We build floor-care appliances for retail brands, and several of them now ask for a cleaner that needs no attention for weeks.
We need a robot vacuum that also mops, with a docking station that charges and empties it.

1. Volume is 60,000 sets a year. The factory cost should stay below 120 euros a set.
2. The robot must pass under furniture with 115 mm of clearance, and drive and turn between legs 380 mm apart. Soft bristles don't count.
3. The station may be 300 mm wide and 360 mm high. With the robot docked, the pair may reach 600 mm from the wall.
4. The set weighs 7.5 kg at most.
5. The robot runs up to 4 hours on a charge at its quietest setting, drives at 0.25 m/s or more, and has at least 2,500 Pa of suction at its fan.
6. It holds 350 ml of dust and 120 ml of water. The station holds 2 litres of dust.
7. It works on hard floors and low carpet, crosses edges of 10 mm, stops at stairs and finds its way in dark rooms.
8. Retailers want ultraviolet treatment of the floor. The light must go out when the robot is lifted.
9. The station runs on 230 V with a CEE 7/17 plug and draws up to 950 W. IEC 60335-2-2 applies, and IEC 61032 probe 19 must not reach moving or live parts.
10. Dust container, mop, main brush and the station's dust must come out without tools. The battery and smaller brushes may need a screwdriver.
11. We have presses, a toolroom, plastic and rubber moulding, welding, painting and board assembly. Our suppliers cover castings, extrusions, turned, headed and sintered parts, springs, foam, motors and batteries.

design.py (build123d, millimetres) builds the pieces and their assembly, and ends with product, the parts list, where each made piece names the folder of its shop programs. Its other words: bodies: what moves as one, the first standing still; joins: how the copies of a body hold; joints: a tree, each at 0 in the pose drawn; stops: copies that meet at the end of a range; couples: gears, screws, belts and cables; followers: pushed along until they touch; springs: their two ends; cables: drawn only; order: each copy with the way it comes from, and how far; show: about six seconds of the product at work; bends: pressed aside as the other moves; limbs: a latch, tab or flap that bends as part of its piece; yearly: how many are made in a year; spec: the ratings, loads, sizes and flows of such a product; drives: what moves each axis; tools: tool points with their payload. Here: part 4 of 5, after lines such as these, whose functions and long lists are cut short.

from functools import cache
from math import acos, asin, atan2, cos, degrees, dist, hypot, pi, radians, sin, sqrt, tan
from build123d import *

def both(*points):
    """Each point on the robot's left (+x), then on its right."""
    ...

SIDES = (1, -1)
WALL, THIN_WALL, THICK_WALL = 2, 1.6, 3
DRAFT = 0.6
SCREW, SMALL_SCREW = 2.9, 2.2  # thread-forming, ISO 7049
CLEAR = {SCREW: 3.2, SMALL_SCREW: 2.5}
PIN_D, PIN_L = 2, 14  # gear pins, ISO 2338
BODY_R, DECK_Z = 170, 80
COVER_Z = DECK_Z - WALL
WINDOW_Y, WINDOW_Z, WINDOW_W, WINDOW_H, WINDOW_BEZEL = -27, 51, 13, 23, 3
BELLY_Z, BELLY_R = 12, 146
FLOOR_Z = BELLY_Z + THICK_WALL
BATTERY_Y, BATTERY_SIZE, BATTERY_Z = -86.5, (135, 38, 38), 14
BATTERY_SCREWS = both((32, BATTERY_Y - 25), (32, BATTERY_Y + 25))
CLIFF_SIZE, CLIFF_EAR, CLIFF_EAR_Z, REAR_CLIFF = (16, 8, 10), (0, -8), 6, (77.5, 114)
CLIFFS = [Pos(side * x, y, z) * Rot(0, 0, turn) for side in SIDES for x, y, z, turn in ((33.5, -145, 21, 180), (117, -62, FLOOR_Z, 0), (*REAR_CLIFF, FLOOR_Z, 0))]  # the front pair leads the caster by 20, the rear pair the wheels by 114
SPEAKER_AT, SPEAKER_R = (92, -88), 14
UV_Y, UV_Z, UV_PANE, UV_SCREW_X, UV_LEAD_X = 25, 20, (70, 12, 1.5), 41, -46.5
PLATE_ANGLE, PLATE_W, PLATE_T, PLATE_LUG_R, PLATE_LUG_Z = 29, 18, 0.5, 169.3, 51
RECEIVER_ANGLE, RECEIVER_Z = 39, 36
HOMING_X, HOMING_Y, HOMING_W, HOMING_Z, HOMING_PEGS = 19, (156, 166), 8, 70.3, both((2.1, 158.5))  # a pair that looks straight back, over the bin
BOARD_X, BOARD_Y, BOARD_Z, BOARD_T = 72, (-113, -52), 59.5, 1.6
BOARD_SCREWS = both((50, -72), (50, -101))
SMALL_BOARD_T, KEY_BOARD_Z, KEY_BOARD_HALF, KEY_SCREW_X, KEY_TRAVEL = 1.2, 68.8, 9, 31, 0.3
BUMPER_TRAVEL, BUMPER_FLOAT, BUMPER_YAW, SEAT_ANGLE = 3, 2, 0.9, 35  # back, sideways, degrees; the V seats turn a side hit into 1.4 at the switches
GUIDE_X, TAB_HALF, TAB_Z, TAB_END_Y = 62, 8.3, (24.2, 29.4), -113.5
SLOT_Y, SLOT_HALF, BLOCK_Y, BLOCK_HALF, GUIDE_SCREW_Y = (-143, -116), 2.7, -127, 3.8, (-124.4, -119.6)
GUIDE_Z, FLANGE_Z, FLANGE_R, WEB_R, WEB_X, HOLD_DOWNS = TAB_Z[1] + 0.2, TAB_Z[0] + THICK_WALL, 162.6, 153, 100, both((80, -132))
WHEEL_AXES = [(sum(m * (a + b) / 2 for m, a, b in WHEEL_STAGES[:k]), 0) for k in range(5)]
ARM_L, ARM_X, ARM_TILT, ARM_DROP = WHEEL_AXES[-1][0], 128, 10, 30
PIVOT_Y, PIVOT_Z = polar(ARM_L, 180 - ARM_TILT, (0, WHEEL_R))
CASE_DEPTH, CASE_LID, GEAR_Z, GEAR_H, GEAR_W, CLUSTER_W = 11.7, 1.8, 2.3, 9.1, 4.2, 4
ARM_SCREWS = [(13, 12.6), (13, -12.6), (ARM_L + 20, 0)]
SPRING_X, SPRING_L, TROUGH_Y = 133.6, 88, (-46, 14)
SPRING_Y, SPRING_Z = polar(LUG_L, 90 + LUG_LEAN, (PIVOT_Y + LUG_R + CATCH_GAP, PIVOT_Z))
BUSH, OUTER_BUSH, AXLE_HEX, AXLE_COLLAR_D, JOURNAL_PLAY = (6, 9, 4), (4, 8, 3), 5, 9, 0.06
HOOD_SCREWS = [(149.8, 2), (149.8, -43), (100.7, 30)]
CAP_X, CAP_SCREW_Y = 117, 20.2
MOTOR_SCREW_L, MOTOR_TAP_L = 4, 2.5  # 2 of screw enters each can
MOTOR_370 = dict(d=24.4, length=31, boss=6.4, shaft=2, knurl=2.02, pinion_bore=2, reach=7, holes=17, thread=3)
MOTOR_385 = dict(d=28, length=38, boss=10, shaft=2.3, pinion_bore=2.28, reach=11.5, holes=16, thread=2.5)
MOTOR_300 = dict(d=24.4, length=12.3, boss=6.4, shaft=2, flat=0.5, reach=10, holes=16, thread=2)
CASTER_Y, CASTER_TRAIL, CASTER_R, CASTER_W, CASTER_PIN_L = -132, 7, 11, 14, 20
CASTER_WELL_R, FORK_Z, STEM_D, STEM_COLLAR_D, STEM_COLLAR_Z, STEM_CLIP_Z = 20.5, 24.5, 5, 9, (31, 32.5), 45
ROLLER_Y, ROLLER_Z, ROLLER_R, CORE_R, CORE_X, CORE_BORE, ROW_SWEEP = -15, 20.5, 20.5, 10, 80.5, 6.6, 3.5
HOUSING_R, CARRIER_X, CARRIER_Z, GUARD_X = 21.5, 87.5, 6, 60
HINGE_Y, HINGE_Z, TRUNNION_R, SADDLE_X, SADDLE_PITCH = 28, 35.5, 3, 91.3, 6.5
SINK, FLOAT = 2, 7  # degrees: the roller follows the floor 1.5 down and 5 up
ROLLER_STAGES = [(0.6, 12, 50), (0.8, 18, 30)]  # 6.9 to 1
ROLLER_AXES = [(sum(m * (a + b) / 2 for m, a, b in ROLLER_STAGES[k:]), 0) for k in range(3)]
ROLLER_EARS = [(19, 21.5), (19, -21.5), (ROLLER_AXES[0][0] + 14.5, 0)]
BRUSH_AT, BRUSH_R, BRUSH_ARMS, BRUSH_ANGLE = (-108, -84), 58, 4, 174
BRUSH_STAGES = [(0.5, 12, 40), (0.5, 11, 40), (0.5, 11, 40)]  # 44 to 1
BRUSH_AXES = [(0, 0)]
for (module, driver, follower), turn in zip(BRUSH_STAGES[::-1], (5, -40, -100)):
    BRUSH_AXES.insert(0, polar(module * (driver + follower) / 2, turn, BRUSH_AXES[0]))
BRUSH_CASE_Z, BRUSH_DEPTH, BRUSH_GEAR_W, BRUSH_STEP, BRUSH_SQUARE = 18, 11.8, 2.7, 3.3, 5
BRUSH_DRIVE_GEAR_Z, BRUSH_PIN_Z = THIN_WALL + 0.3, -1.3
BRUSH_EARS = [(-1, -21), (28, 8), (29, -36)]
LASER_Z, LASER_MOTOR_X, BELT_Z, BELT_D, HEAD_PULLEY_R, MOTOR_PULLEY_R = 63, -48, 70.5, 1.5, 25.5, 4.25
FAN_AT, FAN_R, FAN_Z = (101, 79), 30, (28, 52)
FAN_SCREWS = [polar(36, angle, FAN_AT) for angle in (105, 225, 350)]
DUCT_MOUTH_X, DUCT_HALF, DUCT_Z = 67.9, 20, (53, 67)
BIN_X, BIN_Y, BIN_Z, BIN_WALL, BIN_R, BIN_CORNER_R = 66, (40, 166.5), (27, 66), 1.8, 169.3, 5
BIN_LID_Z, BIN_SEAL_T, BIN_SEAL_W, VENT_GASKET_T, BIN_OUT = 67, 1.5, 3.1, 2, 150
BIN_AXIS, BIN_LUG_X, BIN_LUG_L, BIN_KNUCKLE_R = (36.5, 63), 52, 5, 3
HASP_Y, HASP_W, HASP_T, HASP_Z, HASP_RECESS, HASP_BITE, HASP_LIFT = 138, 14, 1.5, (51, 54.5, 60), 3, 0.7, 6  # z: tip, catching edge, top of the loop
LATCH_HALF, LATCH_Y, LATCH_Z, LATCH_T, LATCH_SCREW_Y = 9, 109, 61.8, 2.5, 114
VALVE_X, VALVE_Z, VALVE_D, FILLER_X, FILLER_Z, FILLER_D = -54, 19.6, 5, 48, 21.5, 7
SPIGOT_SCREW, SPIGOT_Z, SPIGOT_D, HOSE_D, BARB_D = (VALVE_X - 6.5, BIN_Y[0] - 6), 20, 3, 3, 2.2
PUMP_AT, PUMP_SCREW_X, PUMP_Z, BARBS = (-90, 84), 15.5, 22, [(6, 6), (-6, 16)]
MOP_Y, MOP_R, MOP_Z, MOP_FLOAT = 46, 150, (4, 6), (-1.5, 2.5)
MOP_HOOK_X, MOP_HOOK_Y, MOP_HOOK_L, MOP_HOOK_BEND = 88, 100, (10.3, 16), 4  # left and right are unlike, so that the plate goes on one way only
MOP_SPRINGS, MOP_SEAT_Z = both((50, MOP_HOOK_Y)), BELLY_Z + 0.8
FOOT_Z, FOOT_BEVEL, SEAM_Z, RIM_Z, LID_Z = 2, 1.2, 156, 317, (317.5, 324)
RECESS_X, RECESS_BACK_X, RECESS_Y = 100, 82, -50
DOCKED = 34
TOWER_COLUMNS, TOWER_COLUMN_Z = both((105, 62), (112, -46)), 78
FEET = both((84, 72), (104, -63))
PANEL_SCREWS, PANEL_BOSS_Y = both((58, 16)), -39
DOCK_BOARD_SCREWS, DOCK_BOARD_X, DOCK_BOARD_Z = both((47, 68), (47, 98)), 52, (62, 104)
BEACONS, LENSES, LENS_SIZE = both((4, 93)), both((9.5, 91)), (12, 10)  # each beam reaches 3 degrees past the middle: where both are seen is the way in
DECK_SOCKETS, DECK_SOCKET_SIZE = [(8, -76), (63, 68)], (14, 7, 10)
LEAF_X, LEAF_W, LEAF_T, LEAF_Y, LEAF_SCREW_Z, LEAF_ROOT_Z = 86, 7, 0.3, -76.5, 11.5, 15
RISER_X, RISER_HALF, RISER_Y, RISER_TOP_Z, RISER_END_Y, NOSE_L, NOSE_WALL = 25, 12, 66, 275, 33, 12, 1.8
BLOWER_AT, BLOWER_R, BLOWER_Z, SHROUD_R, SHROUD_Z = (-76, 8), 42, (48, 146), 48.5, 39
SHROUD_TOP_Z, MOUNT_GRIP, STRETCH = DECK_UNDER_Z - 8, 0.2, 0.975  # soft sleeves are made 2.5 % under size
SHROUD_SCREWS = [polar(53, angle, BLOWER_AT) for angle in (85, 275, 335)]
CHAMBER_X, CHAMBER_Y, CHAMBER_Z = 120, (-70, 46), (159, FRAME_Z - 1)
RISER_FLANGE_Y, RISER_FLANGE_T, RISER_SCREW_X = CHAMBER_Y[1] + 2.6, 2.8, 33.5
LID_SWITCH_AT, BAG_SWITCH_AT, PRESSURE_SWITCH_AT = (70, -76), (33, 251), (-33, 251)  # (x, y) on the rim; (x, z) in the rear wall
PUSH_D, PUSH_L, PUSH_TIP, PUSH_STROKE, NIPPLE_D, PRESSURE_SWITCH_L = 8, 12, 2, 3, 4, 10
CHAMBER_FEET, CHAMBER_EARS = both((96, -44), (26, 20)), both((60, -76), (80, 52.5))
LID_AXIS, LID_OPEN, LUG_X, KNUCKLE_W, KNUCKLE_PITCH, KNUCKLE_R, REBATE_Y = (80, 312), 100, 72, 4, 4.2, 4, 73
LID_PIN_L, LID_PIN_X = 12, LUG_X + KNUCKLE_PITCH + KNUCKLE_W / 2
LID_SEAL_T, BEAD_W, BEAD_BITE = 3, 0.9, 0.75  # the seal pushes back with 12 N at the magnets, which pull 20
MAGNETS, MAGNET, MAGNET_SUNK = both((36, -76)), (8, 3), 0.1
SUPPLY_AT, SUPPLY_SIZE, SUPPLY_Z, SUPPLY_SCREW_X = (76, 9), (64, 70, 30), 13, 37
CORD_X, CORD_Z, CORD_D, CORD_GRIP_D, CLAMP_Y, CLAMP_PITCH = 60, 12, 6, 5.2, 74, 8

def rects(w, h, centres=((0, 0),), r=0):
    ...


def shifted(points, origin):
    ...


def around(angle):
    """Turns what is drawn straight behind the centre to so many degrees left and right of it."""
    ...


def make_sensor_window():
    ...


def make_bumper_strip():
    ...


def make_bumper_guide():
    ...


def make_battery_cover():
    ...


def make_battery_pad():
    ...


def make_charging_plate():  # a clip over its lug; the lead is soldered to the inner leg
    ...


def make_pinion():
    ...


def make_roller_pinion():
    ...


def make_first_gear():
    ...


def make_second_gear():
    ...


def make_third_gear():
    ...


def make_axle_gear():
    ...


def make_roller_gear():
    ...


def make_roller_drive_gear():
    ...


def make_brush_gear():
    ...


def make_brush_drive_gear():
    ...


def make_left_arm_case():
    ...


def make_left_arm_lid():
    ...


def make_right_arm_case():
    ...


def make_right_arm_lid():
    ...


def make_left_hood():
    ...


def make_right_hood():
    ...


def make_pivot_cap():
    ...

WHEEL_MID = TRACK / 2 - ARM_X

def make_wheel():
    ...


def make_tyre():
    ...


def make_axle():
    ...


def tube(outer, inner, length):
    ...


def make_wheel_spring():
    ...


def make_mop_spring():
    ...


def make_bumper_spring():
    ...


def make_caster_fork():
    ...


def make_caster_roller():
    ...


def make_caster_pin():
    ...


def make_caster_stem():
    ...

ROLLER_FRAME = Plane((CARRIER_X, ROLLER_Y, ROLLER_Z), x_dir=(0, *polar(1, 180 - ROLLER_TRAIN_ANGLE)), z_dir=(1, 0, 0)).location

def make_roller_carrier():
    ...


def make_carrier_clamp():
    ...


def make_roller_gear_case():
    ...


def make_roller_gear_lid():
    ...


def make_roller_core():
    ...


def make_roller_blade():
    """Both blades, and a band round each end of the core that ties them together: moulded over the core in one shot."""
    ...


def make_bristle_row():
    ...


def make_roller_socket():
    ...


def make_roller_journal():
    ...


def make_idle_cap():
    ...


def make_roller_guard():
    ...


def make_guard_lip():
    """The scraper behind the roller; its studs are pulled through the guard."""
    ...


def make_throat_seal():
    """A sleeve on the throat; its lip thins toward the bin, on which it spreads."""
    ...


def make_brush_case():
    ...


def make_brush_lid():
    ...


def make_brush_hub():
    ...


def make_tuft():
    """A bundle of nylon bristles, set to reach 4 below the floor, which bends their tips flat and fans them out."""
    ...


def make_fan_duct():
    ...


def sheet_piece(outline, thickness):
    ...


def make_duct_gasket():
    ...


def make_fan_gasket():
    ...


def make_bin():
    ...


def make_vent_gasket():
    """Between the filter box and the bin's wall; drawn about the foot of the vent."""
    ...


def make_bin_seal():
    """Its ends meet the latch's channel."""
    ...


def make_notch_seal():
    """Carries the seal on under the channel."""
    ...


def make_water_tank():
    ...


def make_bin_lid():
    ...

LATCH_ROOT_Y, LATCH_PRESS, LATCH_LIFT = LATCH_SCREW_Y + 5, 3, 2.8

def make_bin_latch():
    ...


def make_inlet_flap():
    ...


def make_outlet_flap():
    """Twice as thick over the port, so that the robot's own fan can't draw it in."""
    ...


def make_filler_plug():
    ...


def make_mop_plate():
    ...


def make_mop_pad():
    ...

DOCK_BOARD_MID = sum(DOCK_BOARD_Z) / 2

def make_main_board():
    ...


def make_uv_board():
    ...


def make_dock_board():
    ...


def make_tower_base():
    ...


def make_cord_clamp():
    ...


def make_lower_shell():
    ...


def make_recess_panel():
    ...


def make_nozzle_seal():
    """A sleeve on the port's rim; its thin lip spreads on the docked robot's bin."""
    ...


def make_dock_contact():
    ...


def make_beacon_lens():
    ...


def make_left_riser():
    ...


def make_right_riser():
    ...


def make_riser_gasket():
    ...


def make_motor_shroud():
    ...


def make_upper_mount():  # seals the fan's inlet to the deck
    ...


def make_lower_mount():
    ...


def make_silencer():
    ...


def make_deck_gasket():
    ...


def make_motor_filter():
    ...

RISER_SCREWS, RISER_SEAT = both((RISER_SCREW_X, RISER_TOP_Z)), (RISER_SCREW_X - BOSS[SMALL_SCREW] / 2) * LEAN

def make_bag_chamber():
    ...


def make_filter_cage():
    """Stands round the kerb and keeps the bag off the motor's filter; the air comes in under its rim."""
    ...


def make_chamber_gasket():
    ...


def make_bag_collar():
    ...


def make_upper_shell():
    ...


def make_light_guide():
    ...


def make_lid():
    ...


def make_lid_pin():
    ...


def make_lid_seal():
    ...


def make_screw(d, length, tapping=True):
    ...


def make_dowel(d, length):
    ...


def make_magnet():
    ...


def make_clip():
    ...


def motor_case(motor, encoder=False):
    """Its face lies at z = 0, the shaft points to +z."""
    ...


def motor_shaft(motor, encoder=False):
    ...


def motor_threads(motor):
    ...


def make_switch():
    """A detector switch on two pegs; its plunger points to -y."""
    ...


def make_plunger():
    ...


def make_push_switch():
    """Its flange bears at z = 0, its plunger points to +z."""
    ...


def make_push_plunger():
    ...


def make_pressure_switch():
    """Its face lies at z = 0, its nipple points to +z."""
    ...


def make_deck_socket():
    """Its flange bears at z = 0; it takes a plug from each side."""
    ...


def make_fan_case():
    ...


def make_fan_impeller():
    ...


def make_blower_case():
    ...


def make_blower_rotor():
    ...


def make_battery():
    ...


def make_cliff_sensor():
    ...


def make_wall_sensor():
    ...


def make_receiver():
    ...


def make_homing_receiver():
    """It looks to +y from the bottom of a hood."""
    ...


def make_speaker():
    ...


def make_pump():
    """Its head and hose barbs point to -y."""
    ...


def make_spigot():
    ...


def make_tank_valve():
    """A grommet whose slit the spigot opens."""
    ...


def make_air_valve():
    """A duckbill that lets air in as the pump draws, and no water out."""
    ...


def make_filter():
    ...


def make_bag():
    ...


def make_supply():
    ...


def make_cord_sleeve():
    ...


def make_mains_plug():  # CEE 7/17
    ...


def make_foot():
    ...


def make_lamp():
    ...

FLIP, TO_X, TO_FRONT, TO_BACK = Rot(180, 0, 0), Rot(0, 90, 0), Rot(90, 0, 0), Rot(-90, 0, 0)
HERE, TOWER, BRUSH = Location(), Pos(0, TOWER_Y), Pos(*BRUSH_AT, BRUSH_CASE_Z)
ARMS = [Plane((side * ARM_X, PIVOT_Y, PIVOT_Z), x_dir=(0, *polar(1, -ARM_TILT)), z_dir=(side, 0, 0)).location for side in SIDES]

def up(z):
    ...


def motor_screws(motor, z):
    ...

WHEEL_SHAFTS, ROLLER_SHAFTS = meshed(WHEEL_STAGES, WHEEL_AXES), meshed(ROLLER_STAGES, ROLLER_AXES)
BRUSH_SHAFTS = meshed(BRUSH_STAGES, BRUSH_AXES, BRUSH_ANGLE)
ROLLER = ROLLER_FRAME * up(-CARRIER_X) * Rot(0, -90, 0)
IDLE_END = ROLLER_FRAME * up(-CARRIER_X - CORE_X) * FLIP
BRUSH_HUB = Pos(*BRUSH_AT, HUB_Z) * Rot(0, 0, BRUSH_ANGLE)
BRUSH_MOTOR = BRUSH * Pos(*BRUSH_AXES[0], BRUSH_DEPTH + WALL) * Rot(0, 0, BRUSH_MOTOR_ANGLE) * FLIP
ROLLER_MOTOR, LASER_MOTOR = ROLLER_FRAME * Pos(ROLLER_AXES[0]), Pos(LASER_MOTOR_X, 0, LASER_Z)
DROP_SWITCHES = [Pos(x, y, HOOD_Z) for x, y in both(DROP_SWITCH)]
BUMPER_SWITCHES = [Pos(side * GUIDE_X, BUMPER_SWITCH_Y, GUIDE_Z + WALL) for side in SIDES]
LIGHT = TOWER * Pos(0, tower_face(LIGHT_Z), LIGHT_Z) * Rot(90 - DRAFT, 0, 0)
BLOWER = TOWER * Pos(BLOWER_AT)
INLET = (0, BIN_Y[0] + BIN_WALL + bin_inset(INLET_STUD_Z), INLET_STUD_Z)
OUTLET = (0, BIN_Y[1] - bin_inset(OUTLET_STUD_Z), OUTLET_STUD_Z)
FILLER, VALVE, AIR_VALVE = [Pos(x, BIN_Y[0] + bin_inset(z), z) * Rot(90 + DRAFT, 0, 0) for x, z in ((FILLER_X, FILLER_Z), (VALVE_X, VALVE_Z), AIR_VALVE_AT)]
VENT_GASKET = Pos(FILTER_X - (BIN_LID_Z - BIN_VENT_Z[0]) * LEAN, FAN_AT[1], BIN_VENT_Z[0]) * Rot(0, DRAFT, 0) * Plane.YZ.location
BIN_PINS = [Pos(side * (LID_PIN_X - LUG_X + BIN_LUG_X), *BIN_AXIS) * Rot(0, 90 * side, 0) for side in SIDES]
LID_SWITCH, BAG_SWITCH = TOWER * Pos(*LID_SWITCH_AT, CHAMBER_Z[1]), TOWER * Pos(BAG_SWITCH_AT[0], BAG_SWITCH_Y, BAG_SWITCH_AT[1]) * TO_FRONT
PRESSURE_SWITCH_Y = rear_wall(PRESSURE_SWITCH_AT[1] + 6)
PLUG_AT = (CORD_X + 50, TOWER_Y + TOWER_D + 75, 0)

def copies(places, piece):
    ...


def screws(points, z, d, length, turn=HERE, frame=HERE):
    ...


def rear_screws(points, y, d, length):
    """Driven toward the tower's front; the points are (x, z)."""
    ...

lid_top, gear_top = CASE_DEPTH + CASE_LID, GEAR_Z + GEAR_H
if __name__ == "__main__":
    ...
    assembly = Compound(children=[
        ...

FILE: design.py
        HERE * make_bumper_strip(),  # Bumper strip-1
        HERE * make_sensor_window(),  # Sensor window-1
        *copies([Pos(side * GUIDE_X, 0) for side in SIDES], make_bumper_guide()),  # Bumper guide
        *screws(both(*[(GUIDE_X, y) for y in GUIDE_SCREW_Y]), GUIDE_Z + WALL, SMALL_SCREW, 13),  # Guide screw
        *copies([Pos(side * GUIDE_X, SLOT_Y[0], sum(TAB_Z) / 2) * TO_BACK for side in SIDES], make_bumper_spring()),  # Bumper spring
        *copies(BUMPER_SWITCHES, make_switch()),  # Bumper switch
        *copies(BUMPER_SWITCHES, make_plunger()),  # Bumper plunger
        ARMS[0] * make_left_arm_case(),  # Left arm case-1
        ARMS[1] * make_right_arm_case(),  # Right arm case-1
        ARMS[0] * make_left_arm_lid(),  # Left arm lid-1
        ARMS[1] * make_right_arm_lid(),  # Right arm lid-1
        *[screw for arm in ARMS for screw in screws(ARM_SCREWS, lid_top, SMALL_SCREW, 9.5, frame=arm)],  # Arm screw
        *copies(ARMS, motor_case(MOTOR_370, True)),  # Wheel motor
        *copies(ARMS, motor_shaft(MOTOR_370, True)),  # Wheel motor shaft
        *copies([arm * place for arm in ARMS for place in motor_screws(MOTOR_370, WALL)], make_screw(3, MOTOR_SCREW_L, False)),  # Wheel motor screw
        *copies([arm * WHEEL_SHAFTS[0] * up(GEAR_Z) for arm in ARMS] + [BRUSH * BRUSH_SHAFTS[0] * up(BRUSH_DEPTH - 0.3) * FLIP], make_pinion()),  # Pinion
        *copies([arm * WHEEL_SHAFTS[1] * up(GEAR_Z) for arm in ARMS], make_first_gear()),  # First gear
        *copies([arm * WHEEL_SHAFTS[2] * up(gear_top) * FLIP for arm in ARMS], make_second_gear()),  # Second gear
        *copies([arm * WHEEL_SHAFTS[3] * up(GEAR_Z) for arm in ARMS], make_third_gear()),  # Third gear
        *copies([arm * WHEEL_SHAFTS[4] * up(gear_top) * FLIP for arm in ARMS], make_axle_gear()),  # Axle gear
        *copies([arm * Pos(axis) for arm in ARMS for axis in WHEEL_AXES[1:4]], make_dowel(PIN_D, PIN_L)),  # Wheel gear pin
        *copies([arm * Pos(ARM_L, 0, WALL - BUSH[2]) for arm in ARMS], tube(BUSH[1], BUSH[0], BUSH[2])),  # Inner bush
        *copies([arm * Pos(ARM_L, 0, CASE_DEPTH) for arm in ARMS], tube(OUTER_BUSH[1], OUTER_BUSH[0], OUTER_BUSH[2])),  # Outer bush
        *copies([arm * WHEEL_SHAFTS[4] for arm in ARMS], make_axle()),  # Axle
        *copies([arm * WHEEL_SHAFTS[4] * up(WHEEL_MID) for arm in ARMS], make_wheel()),  # Wheel
        *copies([arm * WHEEL_SHAFTS[4] * up(WHEEL_MID) for arm in ARMS], make_tyre()),  # Tyre
        HERE * make_left_hood(),  # Left hood-1
        HERE * make_right_hood(),  # Right hood-1
        *screws(both(*HOOD_SCREWS), PIVOT_Z + THICK_WALL, SCREW, 9.5),  # Hood screw
        *copies([Pos(side * CAP_X, PIVOT_Y, PIVOT_Z) * Rot(0, 0, 90 - 90 * side) * FLIP for side in SIDES], make_pivot_cap()),  # Pivot cap
        *screws(both((CAP_X, PIVOT_Y - CAP_SCREW_Y), (CAP_X, PIVOT_Y + CAP_SCREW_Y)), PIVOT_Z - WALL, SCREW, 9.5, FLIP),  # Cap screw
        *copies([Pos(side * SPRING_X, SPRING_Y, SPRING_Z) * TO_BACK for side in SIDES], make_wheel_spring()),  # Wheel spring
        *copies(DROP_SWITCHES, make_switch()),  # Drop switch
        *copies(DROP_SWITCHES, make_plunger()),  # Drop plunger
        Pos(0, CASTER_Y) * make_caster_fork(),  # Caster fork-1
        Pos(0, CASTER_Y) * make_caster_stem(),  # Caster stem-1
        Pos(0, CASTER_Y, STEM_CLIP_Z) * make_clip(),  # Caster clip-1
        Pos(0, CASTER_Y + CASTER_TRAIL, CASTER_R) * TO_X * make_caster_roller(),  # Caster roller-1
        Pos(CASTER_PIN_L / 2, CASTER_Y + CASTER_TRAIL, CASTER_R) * TO_X * make_caster_pin(),  # Caster pin-1
        HERE * make_roller_carrier(),  # Roller carrier-1
        *copies([Pos(side * SADDLE_X, HINGE_Y, HINGE_Z) for side in SIDES], make_carrier_clamp()),  # Carrier clamp
        *screws(both((SADDLE_X, HINGE_Y - SADDLE_PITCH), (SADDLE_X, HINGE_Y + SADDLE_PITCH)), HINGE_Z + WALL, SMALL_SCREW, 9.5),  # Clamp screw
        HERE * make_throat_seal(),  # Throat seal-1
        HERE * make_roller_guard(),  # Roller guard-1
        HERE * make_guard_lip(),  # Guard lip-1
        ROLLER_FRAME * make_roller_gear_case(),  # Roller gear case-1
        ROLLER_FRAME * make_roller_gear_lid(),  # Roller gear lid-1
        *screws(ROLLER_EARS, lid_top, SMALL_SCREW, 6.5, frame=ROLLER_FRAME),  # Roller lid screw
        *screws(ROLLER_EARS[:2], -2.35, SMALL_SCREW, 6.5, FLIP, ROLLER_FRAME),  # Roller case screw
        ROLLER_MOTOR * motor_case(MOTOR_385),  # Roller motor-1
        ROLLER_MOTOR * motor_shaft(MOTOR_385),  # Roller motor shaft-1
        *copies([ROLLER_MOTOR * place for place in motor_screws(MOTOR_385, WALL)], make_screw(2.5, MOTOR_SCREW_L, False)),  # Roller motor screw
        ROLLER_FRAME * ROLLER_SHAFTS[0] * up(gear_top) * FLIP * make_roller_pinion(),  # Roller pinion-1
        ROLLER_FRAME * ROLLER_SHAFTS[1] * up(gear_top) * FLIP * make_roller_gear(),  # Roller gear-1
        ROLLER_FRAME * Pos(ROLLER_AXES[1]) * make_dowel(PIN_D, PIN_L),  # Roller gear pin-1
        ROLLER_FRAME * make_roller_drive_gear(),  # Roller drive gear-1
        ROLLER_FRAME * up(WALL - 5) * tube(21, 15, 5),  # Drive bearing outer-1
        ROLLER_FRAME * up(WALL - 5) * tube(14.9, 12, 5),  # Drive bearing inner-1
        ROLLER * make_roller_core(),  # Roller core-1
        ROLLER * make_roller_blade(),  # Roller blade-1
        *copies([ROLLER * Rot(angle, 0, 0) for angle in (90, 270)], make_bristle_row()),  # Bristle row
        ROLLER_FRAME * up(CORE_X - CARRIER_X) * make_roller_socket(),  # Roller socket-1
        IDLE_END * make_roller_journal(),  # Roller journal-1
        IDLE_END * up(3.8) * tube(9, 5.7, 4),  # Idle bearing outer-1
        IDLE_END * up(3.8) * tube(5.6, 4, 4),  # Idle bearing inner-1
        IDLE_END * make_idle_cap(),  # Idle cap-1
        BRUSH * make_brush_case(),  # Brush case-1
        BRUSH * make_brush_lid(),  # Brush lid-1
        *screws(BRUSH_EARS, BRUSH_DEPTH + THIN_WALL, SMALL_SCREW, 9.5, frame=BRUSH),  # Brush case screw
        BRUSH_MOTOR * motor_case(MOTOR_370),  # Brush motor-1
        BRUSH_MOTOR * motor_shaft(MOTOR_370),  # Brush motor shaft-1
        *copies([BRUSH_MOTOR * place for place in motor_screws(MOTOR_370, WALL)], make_screw(3, MOTOR_SCREW_L, False)),  # Brush motor screw
        *copies([BRUSH * BRUSH_SHAFTS[k] * up(BRUSH_DEPTH - 0.3 - (k - 1) * BRUSH_STEP) * FLIP for k in (1, 2)], make_brush_gear()),  # Brush gear
        *copies([BRUSH * Pos(*axis, BRUSH_PIN_Z) for axis in BRUSH_AXES[1:3]], make_dowel(PIN_D, PIN_L)),  # Brush gear pin
        BRUSH * BRUSH_SHAFTS[3] * make_brush_drive_gear(),  # Brush drive gear-1
        BRUSH_HUB * make_brush_hub(),  # Brush hub-1
        *copies([BRUSH_HUB * Rot(0, 0, 360 / BRUSH_ARMS * k) for k in range(BRUSH_ARMS)], make_tuft()),  # Brush tuft
        BRUSH_HUB * up(-2.8) * FLIP * make_screw(SMALL_SCREW, 9.5),  # Brush screw-1
        Pos(FAN_AT) * make_fan_case(),  # Fan-1
        Pos(FAN_AT) * make_fan_impeller(),  # Fan impeller-1
        *copies([Pos(x, y, FAN_Z[1] - 4) for x, y in FAN_SCREWS], tube(7, CLEAR[SCREW], WALL)),  # Fan grommet
        Pos(*FAN_AT, FAN_Z[1]) * make_fan_gasket(),  # Fan gasket-1
        HERE * make_fan_duct(),  # Fan duct-1
        *screws(FAN_SCREWS, DUCT_Z[0] + WALL, SCREW, 16),  # Fan screw
        Plane.YZ.offset(DUCT_MOUTH_X - 3).location * Pos(FAN_AT[1], sum(DUCT_Z) / 2) * make_duct_gasket(),  # Duct gasket-1
        HERE * make_bin(),  # Bin-1
        HERE * make_water_tank(),  # Water tank-1
        HERE * make_bin_lid(),  # Bin lid-1
        up(BIN_LID_Z - BIN_SEAL_T) * make_bin_seal(),  # Bin seal-1
        up(LATCH_Z - BIN_WALL - BIN_SEAL_T) * make_notch_seal(),  # Notch seal-1
        VENT_GASKET * make_vent_gasket(),  # Vent gasket-1
        HERE * make_filter(),  # Filter-1
        HERE * make_bin_latch(),  # Bin latch-1
        Pos(0, LATCH_SCREW_Y, LATCH_Z + LATCH_T) * make_screw(SMALL_SCREW, 9.5),  # Latch screw-1
        Pos(INLET) * Rot(DRAFT, 0, 0) * make_inlet_flap(),  # Inlet flap-1
        Pos(OUTLET) * Rot(-DRAFT, 0, 0) * make_outlet_flap(),  # Outlet flap-1
        FILLER * make_filler_plug(),  # Filler plug-1
        VALVE * make_tank_valve(),  # Tank valve-1
        AIR_VALVE * make_air_valve(),  # Air valve-1
        Pos(VALVE_X, BIN_Y[0], VALVE_Z) * make_spigot(),  # Tank spigot-1
        Pos(*SPIGOT_SCREW, SPIGOT_Z + THIN_WALL) * make_screw(SMALL_SCREW, 6.5),  # Spigot screw-1
        Pos(*PUMP_AT, PUMP_Z) * make_pump(),  # Pump-1
        *screws(shifted(both((PUMP_SCREW_X, 0)), PUMP_AT), PUMP_Z + THIN_WALL, SMALL_SCREW, 6.5),  # Pump screw
        HERE * make_mop_plate(),  # Mop plate-1
        up(MOP_Z[0] - 4) * make_mop_pad(),  # Mop pad-1
        *copies([Pos(x, y, MOP_Z[1]) for x, y in MOP_SPRINGS], make_mop_spring()),  # Mop spring
        Pos(0, BATTERY_Y, BATTERY_Z) * make_battery(),  # Battery-1
        Pos(0, BATTERY_Y, BATTERY_Z + BATTERY_SIZE[2]) * make_battery_pad(),  # Battery pad-1
        HERE * make_battery_cover(),  # Battery cover-1
        *screws(BATTERY_SCREWS, BELLY_Z, SCREW, 9.5, FLIP),  # Battery screw
        up(BOARD_Z) * make_main_board(),  # Main board-1
        *screws(BOARD_SCREWS, BOARD_Z + BOARD_T, SMALL_SCREW, 6.5),  # Board screw
        Pos(0, UV_Y, FLOOR_Z) * sheet_piece(rects(*UV_PANE[:2]), UV_PANE[2]),  # UV pane-1
        Pos(0, UV_Y, UV_Z + SMALL_BOARD_T) * FLIP * make_uv_board(),  # UV board-1
        *screws(both((UV_SCREW_X, UV_Y)), UV_Z + SMALL_BOARD_T, SMALL_SCREW, 6.5),  # UV screw
        *copies(CLIFFS, make_cliff_sensor()),  # Cliff sensor
        *copies([place * Pos(*CLIFF_EAR, CLIFF_EAR_Z + THIN_WALL) for place in CLIFFS], make_screw(SMALL_SCREW, 6.5)),  # Cliff screw
        Pos(0, WINDOW_Y) * make_wall_sensor(),  # Wall sensor-1
        *copies(around(RECEIVER_ANGLE), make_receiver()),  # Docking receiver
        *copies([Pos(side * HOMING_X, 0) for side in SIDES], make_homing_receiver()),  # Homing receiver
        *copies(around(PLATE_ANGLE), make_charging_plate()),  # Charging plate
        Pos(*SPEAKER_AT, FLOOR_Z + WALL) * make_speaker(),  # Speaker-1
        TOWER * make_tower_base(),  # Tower base-1
        *copies([TOWER * Pos(x, y, FOOT_Z + 1) for x, y in FEET], make_foot()),  # Foot
        TOWER * make_recess_panel(),  # Recess panel-1
        *rear_screws(PANEL_SCREWS, PANEL_BOSS_Y + THICK_WALL, SCREW, 9.5),  # Panel screw
        TOWER * make_nozzle_seal(),  # Nozzle seal-1
        *copies([TOWER * Pos(side * LEAF_X, 0) for side in SIDES], make_dock_contact()),  # Dock contact
        *rear_screws(both((LEAF_X, LEAF_SCREW_Z)), LEAF_Y + LEAF_T, SMALL_SCREW, 6.5),  # Contact screw
        *copies([TOWER * Pos(x, RECESS_Y + THICK_WALL, z) * TO_FRONT for x, z in LENSES], make_beacon_lens()),  # Beacon lens
        TOWER * Pos(0, PANEL_BOSS_Y + BOARD_T, DOCK_BOARD_MID) * TO_FRONT * make_dock_board(),  # Dock board-1
        *rear_screws(DOCK_BOARD_SCREWS, PANEL_BOSS_Y + BOARD_T, SMALL_SCREW, 6.5),  # Dock board screw
        TOWER * make_left_riser(),  # Left riser-1
        TOWER * make_right_riser(),  # Right riser-1
        TOWER * Pos(0, RISER_FLANGE_Y, RISER_TOP_Z) * TO_FRONT * make_riser_gasket(),  # Riser gasket-1
        TOWER * Pos(*SUPPLY_AT, SUPPLY_Z) * make_supply(),  # Supply-1
        *screws(shifted(both((SUPPLY_SCREW_X, 0)), SUPPLY_AT), SUPPLY_Z + THIN_WALL, SCREW, 9.5, frame=TOWER),  # Supply screw
        TOWER * Pos(CORD_X, CLAMP_Y, CORD_Z) * Rot(0, 0, 90) * make_cord_clamp(),  # Cord clamp-1
        *screws(shifted(both((CLAMP_PITCH, 0)), (CORD_X, CLAMP_Y)), CORD_Z + WALL, SCREW, 9.5, frame=TOWER),  # Cord screw
        TOWER * Pos(CORD_X, 0, CORD_Z) * make_cord_sleeve(),  # Cord sleeve-1
        Pos(PLUG_AT) * make_mains_plug(),  # Mains plug-1
        TOWER * make_lower_shell(),  # Lower shell-1
        *copies([TOWER * Pos(x, y, SEAM_Z) for x, y in DECK_SOCKETS], make_deck_socket()),  # Deck socket
        *screws(TOWER_COLUMNS, TOWER_COLUMN_Z - THICK_WALL, SCREW, 13, FLIP, TOWER),  # Base screw
        BLOWER * make_blower_case(),  # Tower motor-1
        BLOWER * make_blower_rotor(),  # Tower rotor-1
        BLOWER * make_upper_mount(),  # Upper mount-1
        BLOWER * make_lower_mount(),  # Lower mount-1
        BLOWER * make_motor_shroud(),  # Motor shroud-1
        BLOWER * up(SHROUD_Z + THICK_WALL) * make_silencer(),  # Silencer-1
        *screws(SHROUD_SCREWS, SHROUD_TOP_Z - THICK_WALL, SCREW, 9.5, FLIP, TOWER),  # Shroud screw
        BLOWER * up(SEAM_Z) * make_deck_gasket(),  # Deck gasket-1
        TOWER * make_bag_chamber(),  # Bag chamber-1
        *screws(CHAMBER_FEET, CHAMBER_Z[0] + THICK_WALL, SCREW, 13, frame=TOWER),  # Chamber screw
        *rear_screws(RISER_SCREWS, RISER_FLANGE_Y + RISER_FLANGE_T - RISER_SEAT, SMALL_SCREW, 6.5),  # Riser screw
        LID_SWITCH * make_push_switch(),  # Lid switch-1
        LID_SWITCH * make_push_plunger(),  # Lid plunger-1
        BAG_SWITCH * make_push_switch(),  # Bag switch-1
        BAG_SWITCH * make_push_plunger(),  # Bag plunger-1
        TOWER * Pos(PRESSURE_SWITCH_AT[0], PRESSURE_SWITCH_Y, PRESSURE_SWITCH_AT[1]) * TO_FRONT * make_pressure_switch(),  # Pressure switch-1
        BLOWER * up(CHAMBER_Z[0] + THICK_WALL) * make_motor_filter(),  # Motor filter-1

        BLOWER * make_filter_cage(),  # Filter cage-1
        TOWER * make_bag(),  # Bag-1
        TOWER * make_bag_collar(),  # Bag collar-1
        TOWER * up(CHAMBER_Z[1]) * make_chamber_gasket(),  # Chamber gasket-1
        TOWER * make_upper_shell(),  # Upper shell-1
        *copies([TOWER * Pos(x, y, RIM_Z - MAGNET_SUNK) * FLIP for x, y in MAGNETS], make_magnet()),  # Frame magnet
        *screws(CHAMBER_EARS, RIM_Z, SCREW, 9.5, frame=TOWER),  # Shell screw
        LIGHT * make_light_guide(),  # Light guide-1
        LIGHT * up(-THICK_WALL - 6) * make_lamp(),  # Status lamp-1
        TOWER * make_lid(),  # Lid-1
        TOWER * up(LID_Z[1] - THICK_WALL - LID_SEAL_T) * make_lid_seal(),  # Lid seal-1
        *copies([TOWER * Pos(x, y, RIM_Z + MAGNET_SUNK) for x, y in MAGNETS], make_magnet()),  # Lid magnet
        *copies([TOWER * Pos(side * LID_PIN_X, *LID_AXIS) * Rot(0, 90 * side, 0) for side in SIDES] + BIN_PINS, make_lid_pin()),  # Lid pin
    ])


# ================================================================ The product
def made(material, finish, **more):
    return {"material": material, "finish": finish, **more}


def bought(name, grams, finish="black plastic", **more):
    return {"bought": name, "grams": grams, "finish": finish, **more}


def some(name, *numbers):
    return [f"{name}-{k}" for k in numbers]


def run(name, count, lot=0):
    """So many copies; lot 1 is the second set of that many."""
    return some(name, *range(lot * count + 1, (lot + 1) * count + 1))


def spot(place):
    return list(place.position)


def hinge(name, on, at, axis, **more):
    return {"name": name, "type": "hinge", "on": on, "moves": name, "at": list(at), "axis": list(axis), **more}


def slide(name, on, at, axis, travel, **more):
    return {"name": name, "type": "slide", "on": on, "moves": name, "at": list(at), "axis": list(axis), "range": [0, travel], **more}


def box(side, x, y, z):
    return [list(corner) for corner in zip(sorted(side * end for end in x), y, z)]


def train(stages, shafts, gears):
    """Couples from the output back to the motor; shafts and gears are listed from the motor on."""
    return [{"follows": shafts[k], "drive": shafts[k + 1], "ratio": -follower / driver, "between": gears[k:k + 2]} for k, (_, driver, follower) in enumerate(stages)][::-1]


def put(names, way=(0, 0, 1), travel=30, **more):
    return {"put": [names] if isinstance(names, str) else names, "from": list(way), "travel": travel, **more}


def first(*names):
    return {"put": list(names)}


def group(name, *steps):
    return {"group": name, "steps": list(steps)}


X, Y, Z, BELOW, FRONT, RIGHT = (1, 0, 0), (0, 1, 0), (0, 0, 1), (0, 0, -1), (0, -1, 0), (-1, 0, 0)
SATIN, GLOSS, INNER, GEAR, FOAM, CLEAR_RED = "#1b1b1c plastic", "#0c0c0d plastic", "#2a2b2d plastic", "white plastic", "dark grey foam", "#14090b plastic"
MADE = {
    "Chassis": made("PC-ABS", SATIN), "Top cover": made("ABS", SATIN), "Top plate": made("ABS", GLOSS), "Turret cap": made("PC-ABS", GLOSS),
    "Turret disc": made("aluminium 5052-H32", "#2b2b2d anodised aluminium"), "Button": made("PC", SATIN), "Laser pulley": made("acetal (POM)", GEAR),
    "Bumper": made("ABS", SATIN), "Bumper strip": made("PC-ABS", SATIN), "Sensor window": made("PC", CLEAR_RED), "Bumper guide": made("acetal (POM)", GEAR),
    **{name: made("stainless steel 304", "stainless steel") for name in ("Bumper spring", "Mop spring")}, "Wheel spring": made("spring steel", "blackened steel"),
    **{f"{side} {name}": made("PC-ABS", INNER) for side in ("Left", "Right") for name in ("arm case", "arm lid", "hood")},
    "Pivot cap": made("acetal (POM)", INNER), "Pinion": made("brass C360", "brass"), "Roller pinion": made("brass C360", "brass"),
    **{name: made("acetal (POM)", GEAR) for name in ("First gear", "Third gear", "Roller gear", "Brush gear")},
    **{name: made("PA6", GEAR) for name in ("Second gear", "Axle gear", "Roller drive gear", "Brush drive gear")},
    "Axle": made("cold-heading steel C10C", "zinc steel"), "Wheel": made("ABS", INNER), "Tyre": made("TPE", "dark grey rubber"),
    "Caster fork": made("PA6", SATIN), "Caster roller": made("acetal (POM)", "light grey plastic"),
    **{name: made("cold-heading steel C10C", "zinc steel") for name in ("Caster stem", "Caster pin", "Lid pin")},
    "Roller carrier": made("ABS", INNER), "Carrier clamp": made("acetal (POM)", GEAR), "Throat seal": made("silicone", "grey rubber"), "Roller guard": made("ABS", INNER),
    "Guard lip": made("silicone", "grey rubber"), "Roller gear case": made("PC-ABS", INNER), "Roller gear lid": made("PC-ABS", INNER), "Roller core": made("PP", "#e2622b plastic"),
    "Roller blade": made("TPE", "#e2622b rubber"), "Roller socket": made("PP", INNER), "Roller journal": made("PP", INNER), "Idle cap": made("acetal (POM)", INNER),
    "Brush case": made("PC-ABS", INNER), "Brush lid": made("PC-ABS", INNER), "Brush hub": made("PA6", SATIN),
    "Fan duct": made("ABS", INNER), "Fan gasket": made("foam", FOAM), **{name: made("foam", FOAM) for name in ("Duct gasket", "Bin seal", "Notch seal", "Vent gasket")},
    "Bin": made("ABS", "clear"), "Water tank": made("ABS", "clear"), "Bin lid": made("ABS", INNER), "Bin latch": made("acetal (POM)", "grey plastic"),
    "Inlet flap": made("silicone", "grey rubber"), "Outlet flap": made("silicone", "black rubber"), "Filler plug": made("silicone", "grey rubber"),
    "Mop plate": made("ABS", INNER), "Mop pad": made("felt", "grey felt"),
    "Battery cover": made("ABS", SATIN), "Battery pad": made("foam", FOAM), "Charging plate": made("brass C260", "nickel"),
    **{name: made("FR4", "green") for name in ("Main board", "Key board", "UV board", "Dock board")},
    "Tower base": made("ABS V0", SATIN), "Recess panel": made("ABS V0", GLOSS), "Lower shell": made("ABS V0", SATIN), "Upper shell": made("ABS", SATIN),
    "Lid": made("ABS", SATIN), "Lid seal": made("foam", FOAM), "Light guide": made("PC", "#9a9c9e plastic"), "Beacon lens": made("PC", CLEAR_RED),
    "Nozzle seal": made("silicone", "black rubber"), "Dock contact": made("phosphor bronze", "nickel", flexible=True),
    "Left riser": made("PP", "grey plastic"), "Right riser": made("PP", "grey plastic"), "Riser gasket": made("foam", FOAM), "Cord clamp": made("PA6 V0", GEAR),
    "Motor shroud": made("PP V0", "grey plastic"), "Upper mount": made("rubber EPDM", "black rubber"), "Lower mount": made("rubber EPDM", "black rubber"),
    "Silencer": made("foam", FOAM), "Deck gasket": made("foam", FOAM), "Motor filter": made("foam", FOAM),
    "Bag chamber": made("ABS", INNER), "Filter cage": made("PP", "grey plastic"), "Chamber gasket": made("foam", FOAM), "Bag collar": made("PP", "#3d7fc0 plastic")}
STANDARD = {
    "TAPPING 2.9x16": ["Fan screw"], "TAPPING 2.9x13": ["Cover screw", "Base screw", "Chamber screw"],
    "TAPPING 2.9x9.5": ["Laser screw", "Hood screw", "Cap screw", "Battery screw", "Panel screw", "Cord screw", "Shroud screw", "Shell screw", "Supply screw"],
    "TAPPING 2.2x13": ["Guide screw"], "TAPPING 2.2x9.5": ["Turret screw", "Arm screw", "Clamp screw", "Brush case screw", "Brush screw", "Latch screw"],
    "TAPPING 2.2x6.5": ["Key board screw", "Roller lid screw", "Roller case screw", "Board screw", "Dock board screw", "Pump screw", "Spigot screw", "UV screw",
                        "Cliff screw", "Contact screw", "Riser screw"],
    "ISO7045 M3x4": ["Wheel motor screw", "Brush motor screw"], "ISO7045 M2.5x4": ["Roller motor screw"], "ISO7045 M2x4": ["Laser motor screw"],
    "ISO2338 2x14": ["Wheel gear pin", "Roller gear pin", "Brush gear pin"], "MAGNET 8x3": ["Frame magnet", "Lid magnet"], "DIN6799 4": ["Caster clip"],
    "BEARING 6801": ["Drive bearing outer", "Drive bearing inner"], "BEARING 684": ["Idle bearing outer", "Idle bearing inner"], "FOOT 10x3": ["Foot"], "LED 3": ["Status lamp"]}


def unit(fixed, moving, name, grams, finish="black plastic", **more):
    return {fixed: bought(name, grams[0], finish, **more), moving: bought(name, grams[1], finish)}


UNITS = {
    **unit("Wheel motor", "Wheel motor shaft", "DC motor 370, 12 V 6 W 5000 rpm, with knurled shaft and magnetic encoder", (56, 2), "zinc steel", threads=motor_threads(MOTOR_370)),
    **unit("Brush motor", "Brush motor shaft", "DC motor 370, 12 V 3 W 6600 rpm, with knurled shaft", (49, 0.9), "zinc steel", threads=motor_threads(MOTOR_370)),
    **unit("Roller motor", "Roller motor shaft", "DC motor 385, 14.4 V 12 W 8300 rpm", (72, 1.6), "zinc steel", threads=motor_threads(MOTOR_385)),
    **unit("Laser motor", "Laser motor shaft", "DC motor 300, 5 V 0.4 W 1800 rpm, with flatted shaft", (21, 0.5), "zinc steel", threads=motor_threads(MOTOR_300)),
    **unit("Laser base", "Laser head", "laser range scanner 5 V 1.5 W, 360 degrees, with ball bearing and inductive link", (70, 55)),
    **unit("Fan", "Fan impeller", "brushless motor with blower fan 14.4 V 25 W 3000 Pa", (118, 12)),
    **unit("Tower motor", "Tower rotor", "vacuum motor 230 V 900 W with fan and thermal cut-out", (950, 60), "zinc steel"),
    **unit("Bumper switch", "Bumper plunger", "detector switch 5 V with sprung plunger", (0.6, 0.1)),
    **unit("Drop switch", "Drop plunger", "detector switch 5 V with sprung plunger", (0.6, 0.1)),
    **unit("Key switch", "Key plunger", "tactile switch 6 x 6 x 4.3", (0.2, 0.05)),
    **unit("Lid switch", "Lid plunger", "sealed push switch 24 V 0.5 A with sprung plunger", (1.2, 0.1)),
    **unit("Bag switch", "Bag plunger", "sealed push switch 24 V 0.5 A with sprung plunger", (1.2, 0.1)),
    "Pressure switch": bought("vacuum switch 5 V, shuts at 14 kPa", 3), "Deck socket": bought("panel-mount connector, 4 poles", 1, "white plastic"),
    "Homing receiver": bought("hooded infrared receiver 38 kHz 3.3 V", 0.8, CLEAR_RED), "Air valve": bought("silicone duckbill valve 4", 0.1, "grey rubber", material="silicone"),
    "Laser belt": bought("round rubber belt 1.5", 0.4, "black rubber", material="rubber"),
    "Inner bush": bought("sintered bronze bush 6 x 9 x 4", 1, "bronze", material="sintered bronze"),
    "Outer bush": bought("sintered bronze bush 4 x 8 x 3", 0.8, "bronze", material="sintered bronze"),
    "Bristle row": bought("nylon strip brush with barbed back", 2, material="PA6", flexible=True), "Brush tuft": bought("nylon bristle tuft", 0.3, material="PA6", flexible=True),
    "Fan grommet": bought("rubber damping washer 3 x 7 x 2", 0.1, "black rubber", material="rubber"),
    "Filter": bought("pleated filter H11 with mesh, sponge and foam edge", 14, "white plastic"),
    "Tank valve": bought("self-closing silicone valve 5", 0.2, "grey rubber", material="silicone"), "Tank spigot": bought("hose spigot 3", 0.3, "white plastic"),
    "Pump": bought("peristaltic pump 5 V 2 W", 38, "light grey plastic"),
    "Battery": bought("lithium-ion battery pack 4S2P 14.4 V 5200 mAh with protection, thermistor and socket", 400, "#2466c4 plastic"),
    "UV pane": bought("quartz glass 70 x 12 x 1.5", 2.8, "clear", material="glass"), "Cliff sensor": bought("infrared cliff sensor 3.3 V", 2),
    "Wall sensor": bought("time-of-flight laser wall sensor 3.3 V", 4), "Docking receiver": bought("infrared receiver 38 kHz 3.3 V", 1.5, CLEAR_RED),
    "Speaker": bought("loudspeaker 28, 8 ohm 1 W", 8), "Bag": bought("nonwoven dust bag 2.5 l", 22, "white fabric", material="fabric"),
    "Supply": bought("enclosed power supply 230 V to 19 V 1 A with fuse and 10 A motor relay", 140),
    "Cord sleeve": bought("cord grommet 6", 1, "black rubber", material="rubber"), "Mains plug": bought("mains plug CEE 7/17 250 V 16 A", 30)}

bodies = {
    "tower": ["Tower base-1"], "lid": ["Lid-1", "Lid seal-1", *run("Lid magnet", 2), *run("Lid pin", 2)], "lid switch": ["Lid plunger-1"], "bag switch": ["Bag plunger-1"],
    "tower fan": ["Tower rotor-1"],
    "robot": ["Chassis-1", "Top cover-1", *run("Cover screw", 8), "Top plate-1", "Turret cap-1", "Turret disc-1", *run("Turret screw", 5), "Key board-1", *run("Key switch", 2),
              *run("Key board screw", 2), "Laser base-1", "Laser motor-1", *run("Laser motor screw", 2), "Laser belt-1", *run("Laser screw", 4), *run("Bumper guide", 2),
              *run("Guide screw", 4), *run("Bumper spring", 2), *run("Bumper switch", 2), "Left hood-1", "Right hood-1", *run("Hood screw", 6), *run("Pivot cap", 2),
              *run("Cap screw", 4), *run("Wheel spring", 2), *run("Drop switch", 2), *run("Carrier clamp", 2), *run("Clamp screw", 4), "Brush case-1", "Brush lid-1",
              *run("Brush case screw", 3), "Brush motor-1", *run("Brush motor screw", 2), *run("Brush gear pin", 2), "Fan-1", *run("Fan grommet", 3), "Fan gasket-1",
              "Fan duct-1", *run("Fan screw", 3), "Duct gasket-1", "Tank spigot-1", "Spigot screw-1", "Pump-1", *run("Pump screw", 2), "Battery-1", "Battery pad-1",
              "Battery cover-1", *run("Battery screw", 4), "Main board-1", *run("Board screw", 4), "UV pane-1", "UV board-1", *run("UV screw", 2), *run("Cliff sensor", 6),
              *run("Cliff screw", 6), "Wall sensor-1", *run("Docking receiver", 2), *run("Homing receiver", 2), *run("Charging plate", 2), "Speaker-1"],
    "mop": ["Mop plate-1", "Mop pad-1", *run("Mop spring", 2)],
    "bumper": ["Bumper-1", "Bumper strip-1", "Sensor window-1"],
    "caster": ["Caster fork-1", "Caster stem-1", "Caster clip-1", "Caster pin-1"], "caster roller": ["Caster roller-1"],
    "carrier": ["Roller carrier-1", "Throat seal-1", "Roller guard-1", "Guard lip-1", "Roller gear case-1", "Roller gear lid-1", *run("Roller lid screw", 3), *run("Roller case screw", 2),
                "Roller motor-1", *run("Roller motor screw", 2), "Roller gear pin-1", "Drive bearing outer-1", "Idle bearing outer-1", "Idle cap-1"],
    "roller": ["Roller drive gear-1", "Drive bearing inner-1", "Roller core-1", "Roller blade-1", *run("Bristle row", 2), "Roller socket-1", "Roller journal-1", "Idle bearing inner-1"],
    "roller gear": ["Roller gear-1"], "roller rotor": ["Roller motor shaft-1", "Roller pinion-1"],
    "side brush": ["Brush drive gear-1", "Brush hub-1", *run("Brush tuft", BRUSH_ARMS), "Brush screw-1"],
    "brush gear 1": ["Brush gear-1"], "brush gear 2": ["Brush gear-2"], "brush rotor": ["Brush motor shaft-1", "Pinion-3"],
    "laser head": ["Laser head-1"], "laser rotor": ["Laser motor shaft-1", "Laser pulley-1"], "fan": ["Fan impeller-1"],
    "bin": ["Bin-1", "Water tank-1", "Inlet flap-1", "Outlet flap-1", "Filler plug-1", "Tank valve-1", "Air valve-1"],
    "bin lid": ["Bin lid-1", "Bin seal-1", "Notch seal-1", "Vent gasket-1", "Filter-1", "Bin latch-1", "Latch screw-1", *run("Lid pin", 2, 1)]}
LUG_TIP = (BIN_LUG_L, BIN_Z[1] - BIN_AXIS[1])
BIN_OPEN = round(degrees(atan2(*LUG_TIP) + asin((BIN_Y[0] - BIN_AXIS[0]) / hypot(*LUG_TIP))), 1)
BIN_TAKEN_OUT = {"travel": BIN_OUT, "latch": LATCH_PRESS, "bin": BIN_OUT}
BRUSH_TRAIN, ROLLER_TRAIN = ["brush rotor", "brush gear 1", "brush gear 2", "side brush"], ["roller rotor", "roller gear", "roller"]
joints = [
    {"name": "travel", "type": "slide", "on": "tower", "moves": "robot", "at": [0, 0, 0], "axis": FRONT, "range": [-DOCKED, 600], "loose": True},
    hinge("lid", "tower", spot(TOWER * Pos(0, *LID_AXIS)), RIGHT, range=[0, LID_OPEN], holds_by="hand"),  # magnets keep it shut; open, it leans back on its stop
    hinge("tower fan", "tower", spot(BLOWER * up(BLOWER_Z[1] - 20)), Z),
    slide("lid switch", "tower", spot(LID_SWITCH), Z, PUSH_STROKE), slide("bag switch", "tower", spot(BAG_SWITCH), FRONT, PUSH_STROKE),
    # Hit off the middle, the bumper swings about the far guide and works the near switch alone; its sideways float is no joint
    {"name": "bumper", "type": "turn-slide", "on": "robot", "moves": "bumper", "at": [0, SLOT_Y[1], TAB_Z[0]], "axis": Y, "about": Z,
     "range": {"slide": [0, BUMPER_TRAVEL], "turn": [-BUMPER_YAW, BUMPER_YAW]}, "after": {"bumper.slide": round(GUIDE_X * sin(radians(BUMPER_YAW)), 2)}},
    {"name": "mop", "type": "slide", "on": "robot", "moves": "mop", "at": [0, MOP_HOOK_Y, BELLY_Z], "axis": Z, "range": list(MOP_FLOAT), "lifted": True},
    hinge("caster", "robot", (0, CASTER_Y, STEM_COLLAR_Z[1]), Z), hinge("caster roller", "caster", (0, CASTER_Y + CASTER_TRAIL, CASTER_R), X),
    hinge("carrier", "robot", (0, HINGE_Y, HINGE_Z), RIGHT, range=[-SINK, FLOAT], lifted=True, holds_by="load"),  # its weight presses the roller on the floor
    *[hinge(name, "carrier", spot(ROLLER_FRAME * Pos(axis)), X) for name, axis in zip(ROLLER_TRAIN, ROLLER_AXES)],
    *[hinge(name, "robot", spot(BRUSH * Pos(axis)), Z) for name, axis in zip(BRUSH_TRAIN, BRUSH_AXES)],
    hinge("laser head", "robot", (0, 0, BELT_Z), Z), hinge("laser rotor", "robot", (LASER_MOTOR_X, 0, BELT_Z), Z), hinge("fan", "robot", (*FAN_AT, FAN_Z[0]), Z),
    slide("bin", "robot", (0, BIN_Y[0], FLOOR_Z), Y, BIN_OUT, comes_out=True, after={"travel": BIN_OUT, "latch": LATCH_PRESS}),
    hinge("bin lid", "bin", (0, *BIN_AXIS), X, range=[0, BIN_OPEN], holds_by="hand", after={**BIN_TAKEN_OUT, "left hasp": HASP_LIFT, "right hasp": HASP_LIFT})]
couples = [*train(ROLLER_STAGES, ROLLER_TRAIN, ["Roller pinion-1", "Roller gear-1", "Roller drive gear-1"]),
           *train(BRUSH_STAGES, BRUSH_TRAIN, ["Pinion-3", "Brush gear-1", "Brush gear-2", "Brush drive gear-1"]),
           {"follows": "laser rotor", "drive": "laser head", "between": ["Laser pulley-1", "Laser head-1"], "belt": "Laser belt-1"}]
drives = [{"joint": "roller", "by": ["Roller motor-1", "Roller motor shaft-1"], "rated": 0.05, "peak": 0.17, "speed": 7200},
          {"joint": "side brush", "by": ["Brush motor-1", "Brush motor shaft-1"], "rated": 0.03, "peak": 0.17, "speed": 900},
          {"joint": "laser head", "by": ["Laser motor-1", "Laser motor shaft-1"], "rated": 0.002, "peak": 0.008, "speed": 1800},
          {"joint": "fan", "by": ["Fan-1", "Fan impeller-1"], "rated": 0.01, "peak": 0.015, "speed": 108000},
          {"joint": "tower fan", "by": ["Tower motor-1", "Tower rotor-1"], "rated": 0.15, "peak": 0.2, "speed": 180000}]
stops = [{"joint": "lid", "at": LID_OPEN, "between": ["Lid-1", "Upper shell-1"]},
         {"joint": "bumper.slide", "at": 0, "between": ["Bumper strip-1", "Bumper guide-1"]}, {"joint": "bumper.slide", "at": BUMPER_TRAVEL, "between": ["Bumper strip-1", "Chassis-1"]},
         {"joint": "bin lid", "at": BIN_OPEN, "between": ["Bin lid-1", "Bin-1"]}, *[{"joint": "mop", "at": end, "between": [part, "Chassis-1"]} for end, part in zip(MOP_FLOAT, ("left mop hook", "Mop plate-1"))],
         {"joint": "carrier", "at": -SINK, "between": ["Roller carrier-1", "Chassis-1"]}, {"joint": "carrier", "at": FLOAT, "between": ["Roller guard-1", "Chassis-1"]}]
joins = [
    ["Top plate-1", "Top cover-1", "glue"], ["Turret disc-1", "Turret cap-1", "glue"], ["Laser pulley-1", "Laser motor shaft-1", "press"],
    ["Bumper strip-1", "Bumper-1", "weld"], ["Sensor window-1", "Bumper-1", "glue"],
    ["Caster stem-1", "Caster fork-1", "press"], ["Caster pin-1", "Caster fork-1", "press"], ["Caster clip-1", "Caster stem-1", "snap"],
    ["Throat seal-1", "Roller carrier-1", "press"], ["Roller guard-1", "Roller carrier-1", "snap"], ["Roller gear pin-1", "Roller gear case-1", "press"],
    ["Drive bearing outer-1", "Roller gear case-1", "press"], ["Drive bearing inner-1", "Roller drive gear-1", "press"],
    ["Idle bearing outer-1", "Idle cap-1", "press"], ["Idle bearing inner-1", "Roller journal-1", "press"], ["Roller pinion-1", "Roller motor shaft-1", "press"],
    *[[name, "Roller core-1", "weld"] for name in ("Roller socket-1", "Roller journal-1")],
    ["Roller blade-1", "Roller core-1", "overmould"], *[[name, "Roller core-1", "press"] for name in run("Bristle row", 2)], ["Guard lip-1", "Roller guard-1", "snap"],
    ["Pinion-3", "Brush motor shaft-1", "press"], *[[pin, "Brush case-1", "press"] for pin in run("Brush gear pin", 2)],
    *[[tuft, "Brush hub-1", "glue"] for tuft in run("Brush tuft", BRUSH_ARMS)],
    ["Fan gasket-1", "Fan-1", "glue"], ["Duct gasket-1", "Fan duct-1", "glue"], ["Water tank-1", "Bin-1", "weld"], ["Filter-1", "Bin lid-1", "press"],
    *[[seal, "Bin lid-1", "glue"] for seal in ("Bin seal-1", "Notch seal-1", "Vent gasket-1")], *[[pin, "Bin lid-1", "press"] for pin in run("Lid pin", 2, 1)],
    ["Air valve-1", "Water tank-1", "press"],
    ["Inlet flap-1", "Bin-1", "snap"], ["Outlet flap-1", "Bin-1", "snap"], ["Filler plug-1", "Water tank-1", "press"], ["Tank valve-1", "Water tank-1", "press"],
    *[[spring, "Mop plate-1", "glue"] for spring in run("Mop spring", 2)], ["Mop pad-1", "Mop plate-1", "glue"],
    ["Battery pad-1", "Battery-1", "glue"], ["UV pane-1", "Chassis-1", "glue"], ["Speaker-1", "Chassis-1", "glue"],
    *[[name, "Chassis-1", "press"] for name in ["Wall sensor-1", *run("Docking receiver", 2)]],  # the top cover keeps them on their lugs
    *[[name, "Top cover-1", "press"] for name in run("Homing receiver", 2)], *[[name, "Lower shell-1", "press"] for name in run("Deck socket", 2)],
    *[[f"{name} switch-1", "Bag chamber-1", "press"] for name in ("Lid", "Bag", "Pressure")], ["Filter cage-1", "Bag chamber-1", "rests"],
    *[[foot, "Tower base-1", "glue"] for foot in run("Foot", 4)], ["Nozzle seal-1", "Recess panel-1", "press"], *[[lens, "Recess panel-1", "glue"] for lens in run("Beacon lens", 2)],
    ["Left riser-1", "Right riser-1", "weld"], ["Deck gasket-1", "Lower shell-1", "glue"], ["Motor filter-1", "Bag chamber-1", "press"],
    ["Bag-1", "Bag collar-1", "weld"], *[["Bag collar-1", half, "snap"] for half in ("Left riser-1", "Right riser-1")], ["Silencer-1", "Motor shroud-1", "press"],
    *[[mount, other, "press"] for mount in ("Upper mount-1", "Lower mount-1") for other in ("Tower motor-1", "Motor shroud-1")],
    ["Light guide-1", "Upper shell-1", "glue"], ["Status lamp-1", "Light guide-1", "glue"],
    ["Chamber gasket-1", "Bag chamber-1", "glue"], *[[magnet, "Upper shell-1", "glue"] for magnet in run("Frame magnet", 2)],
    ["Lid seal-1", "Lid-1", "glue"], *[[magnet, "Lid-1", "glue"] for magnet in run("Lid magnet", 2)], *[[pin, "Lid-1", "press"] for pin in run("Lid pin", 2)]]
limbs = [{"name": "latch", "of": "Bin latch-1", "box": [[-LATCH_HALF, LATCH_ROOT_Y + 1, LATCH_Z - 1], [LATCH_HALF, BODY_R + 1, COVER_Z]],
          "at": [0, LATCH_ROOT_Y + 1, LATCH_Z + 1], "axis": RIGHT, "range": [0, LATCH_PRESS]}]
followers = [{"joint": "lid switch", "between": ["Lid plunger-1", "Lid-1"], "toward": 1}, {"joint": "bag switch", "between": ["Bag plunger-1", "Bag collar-1"], "toward": 1}]
springs, wheel_modules = [], []
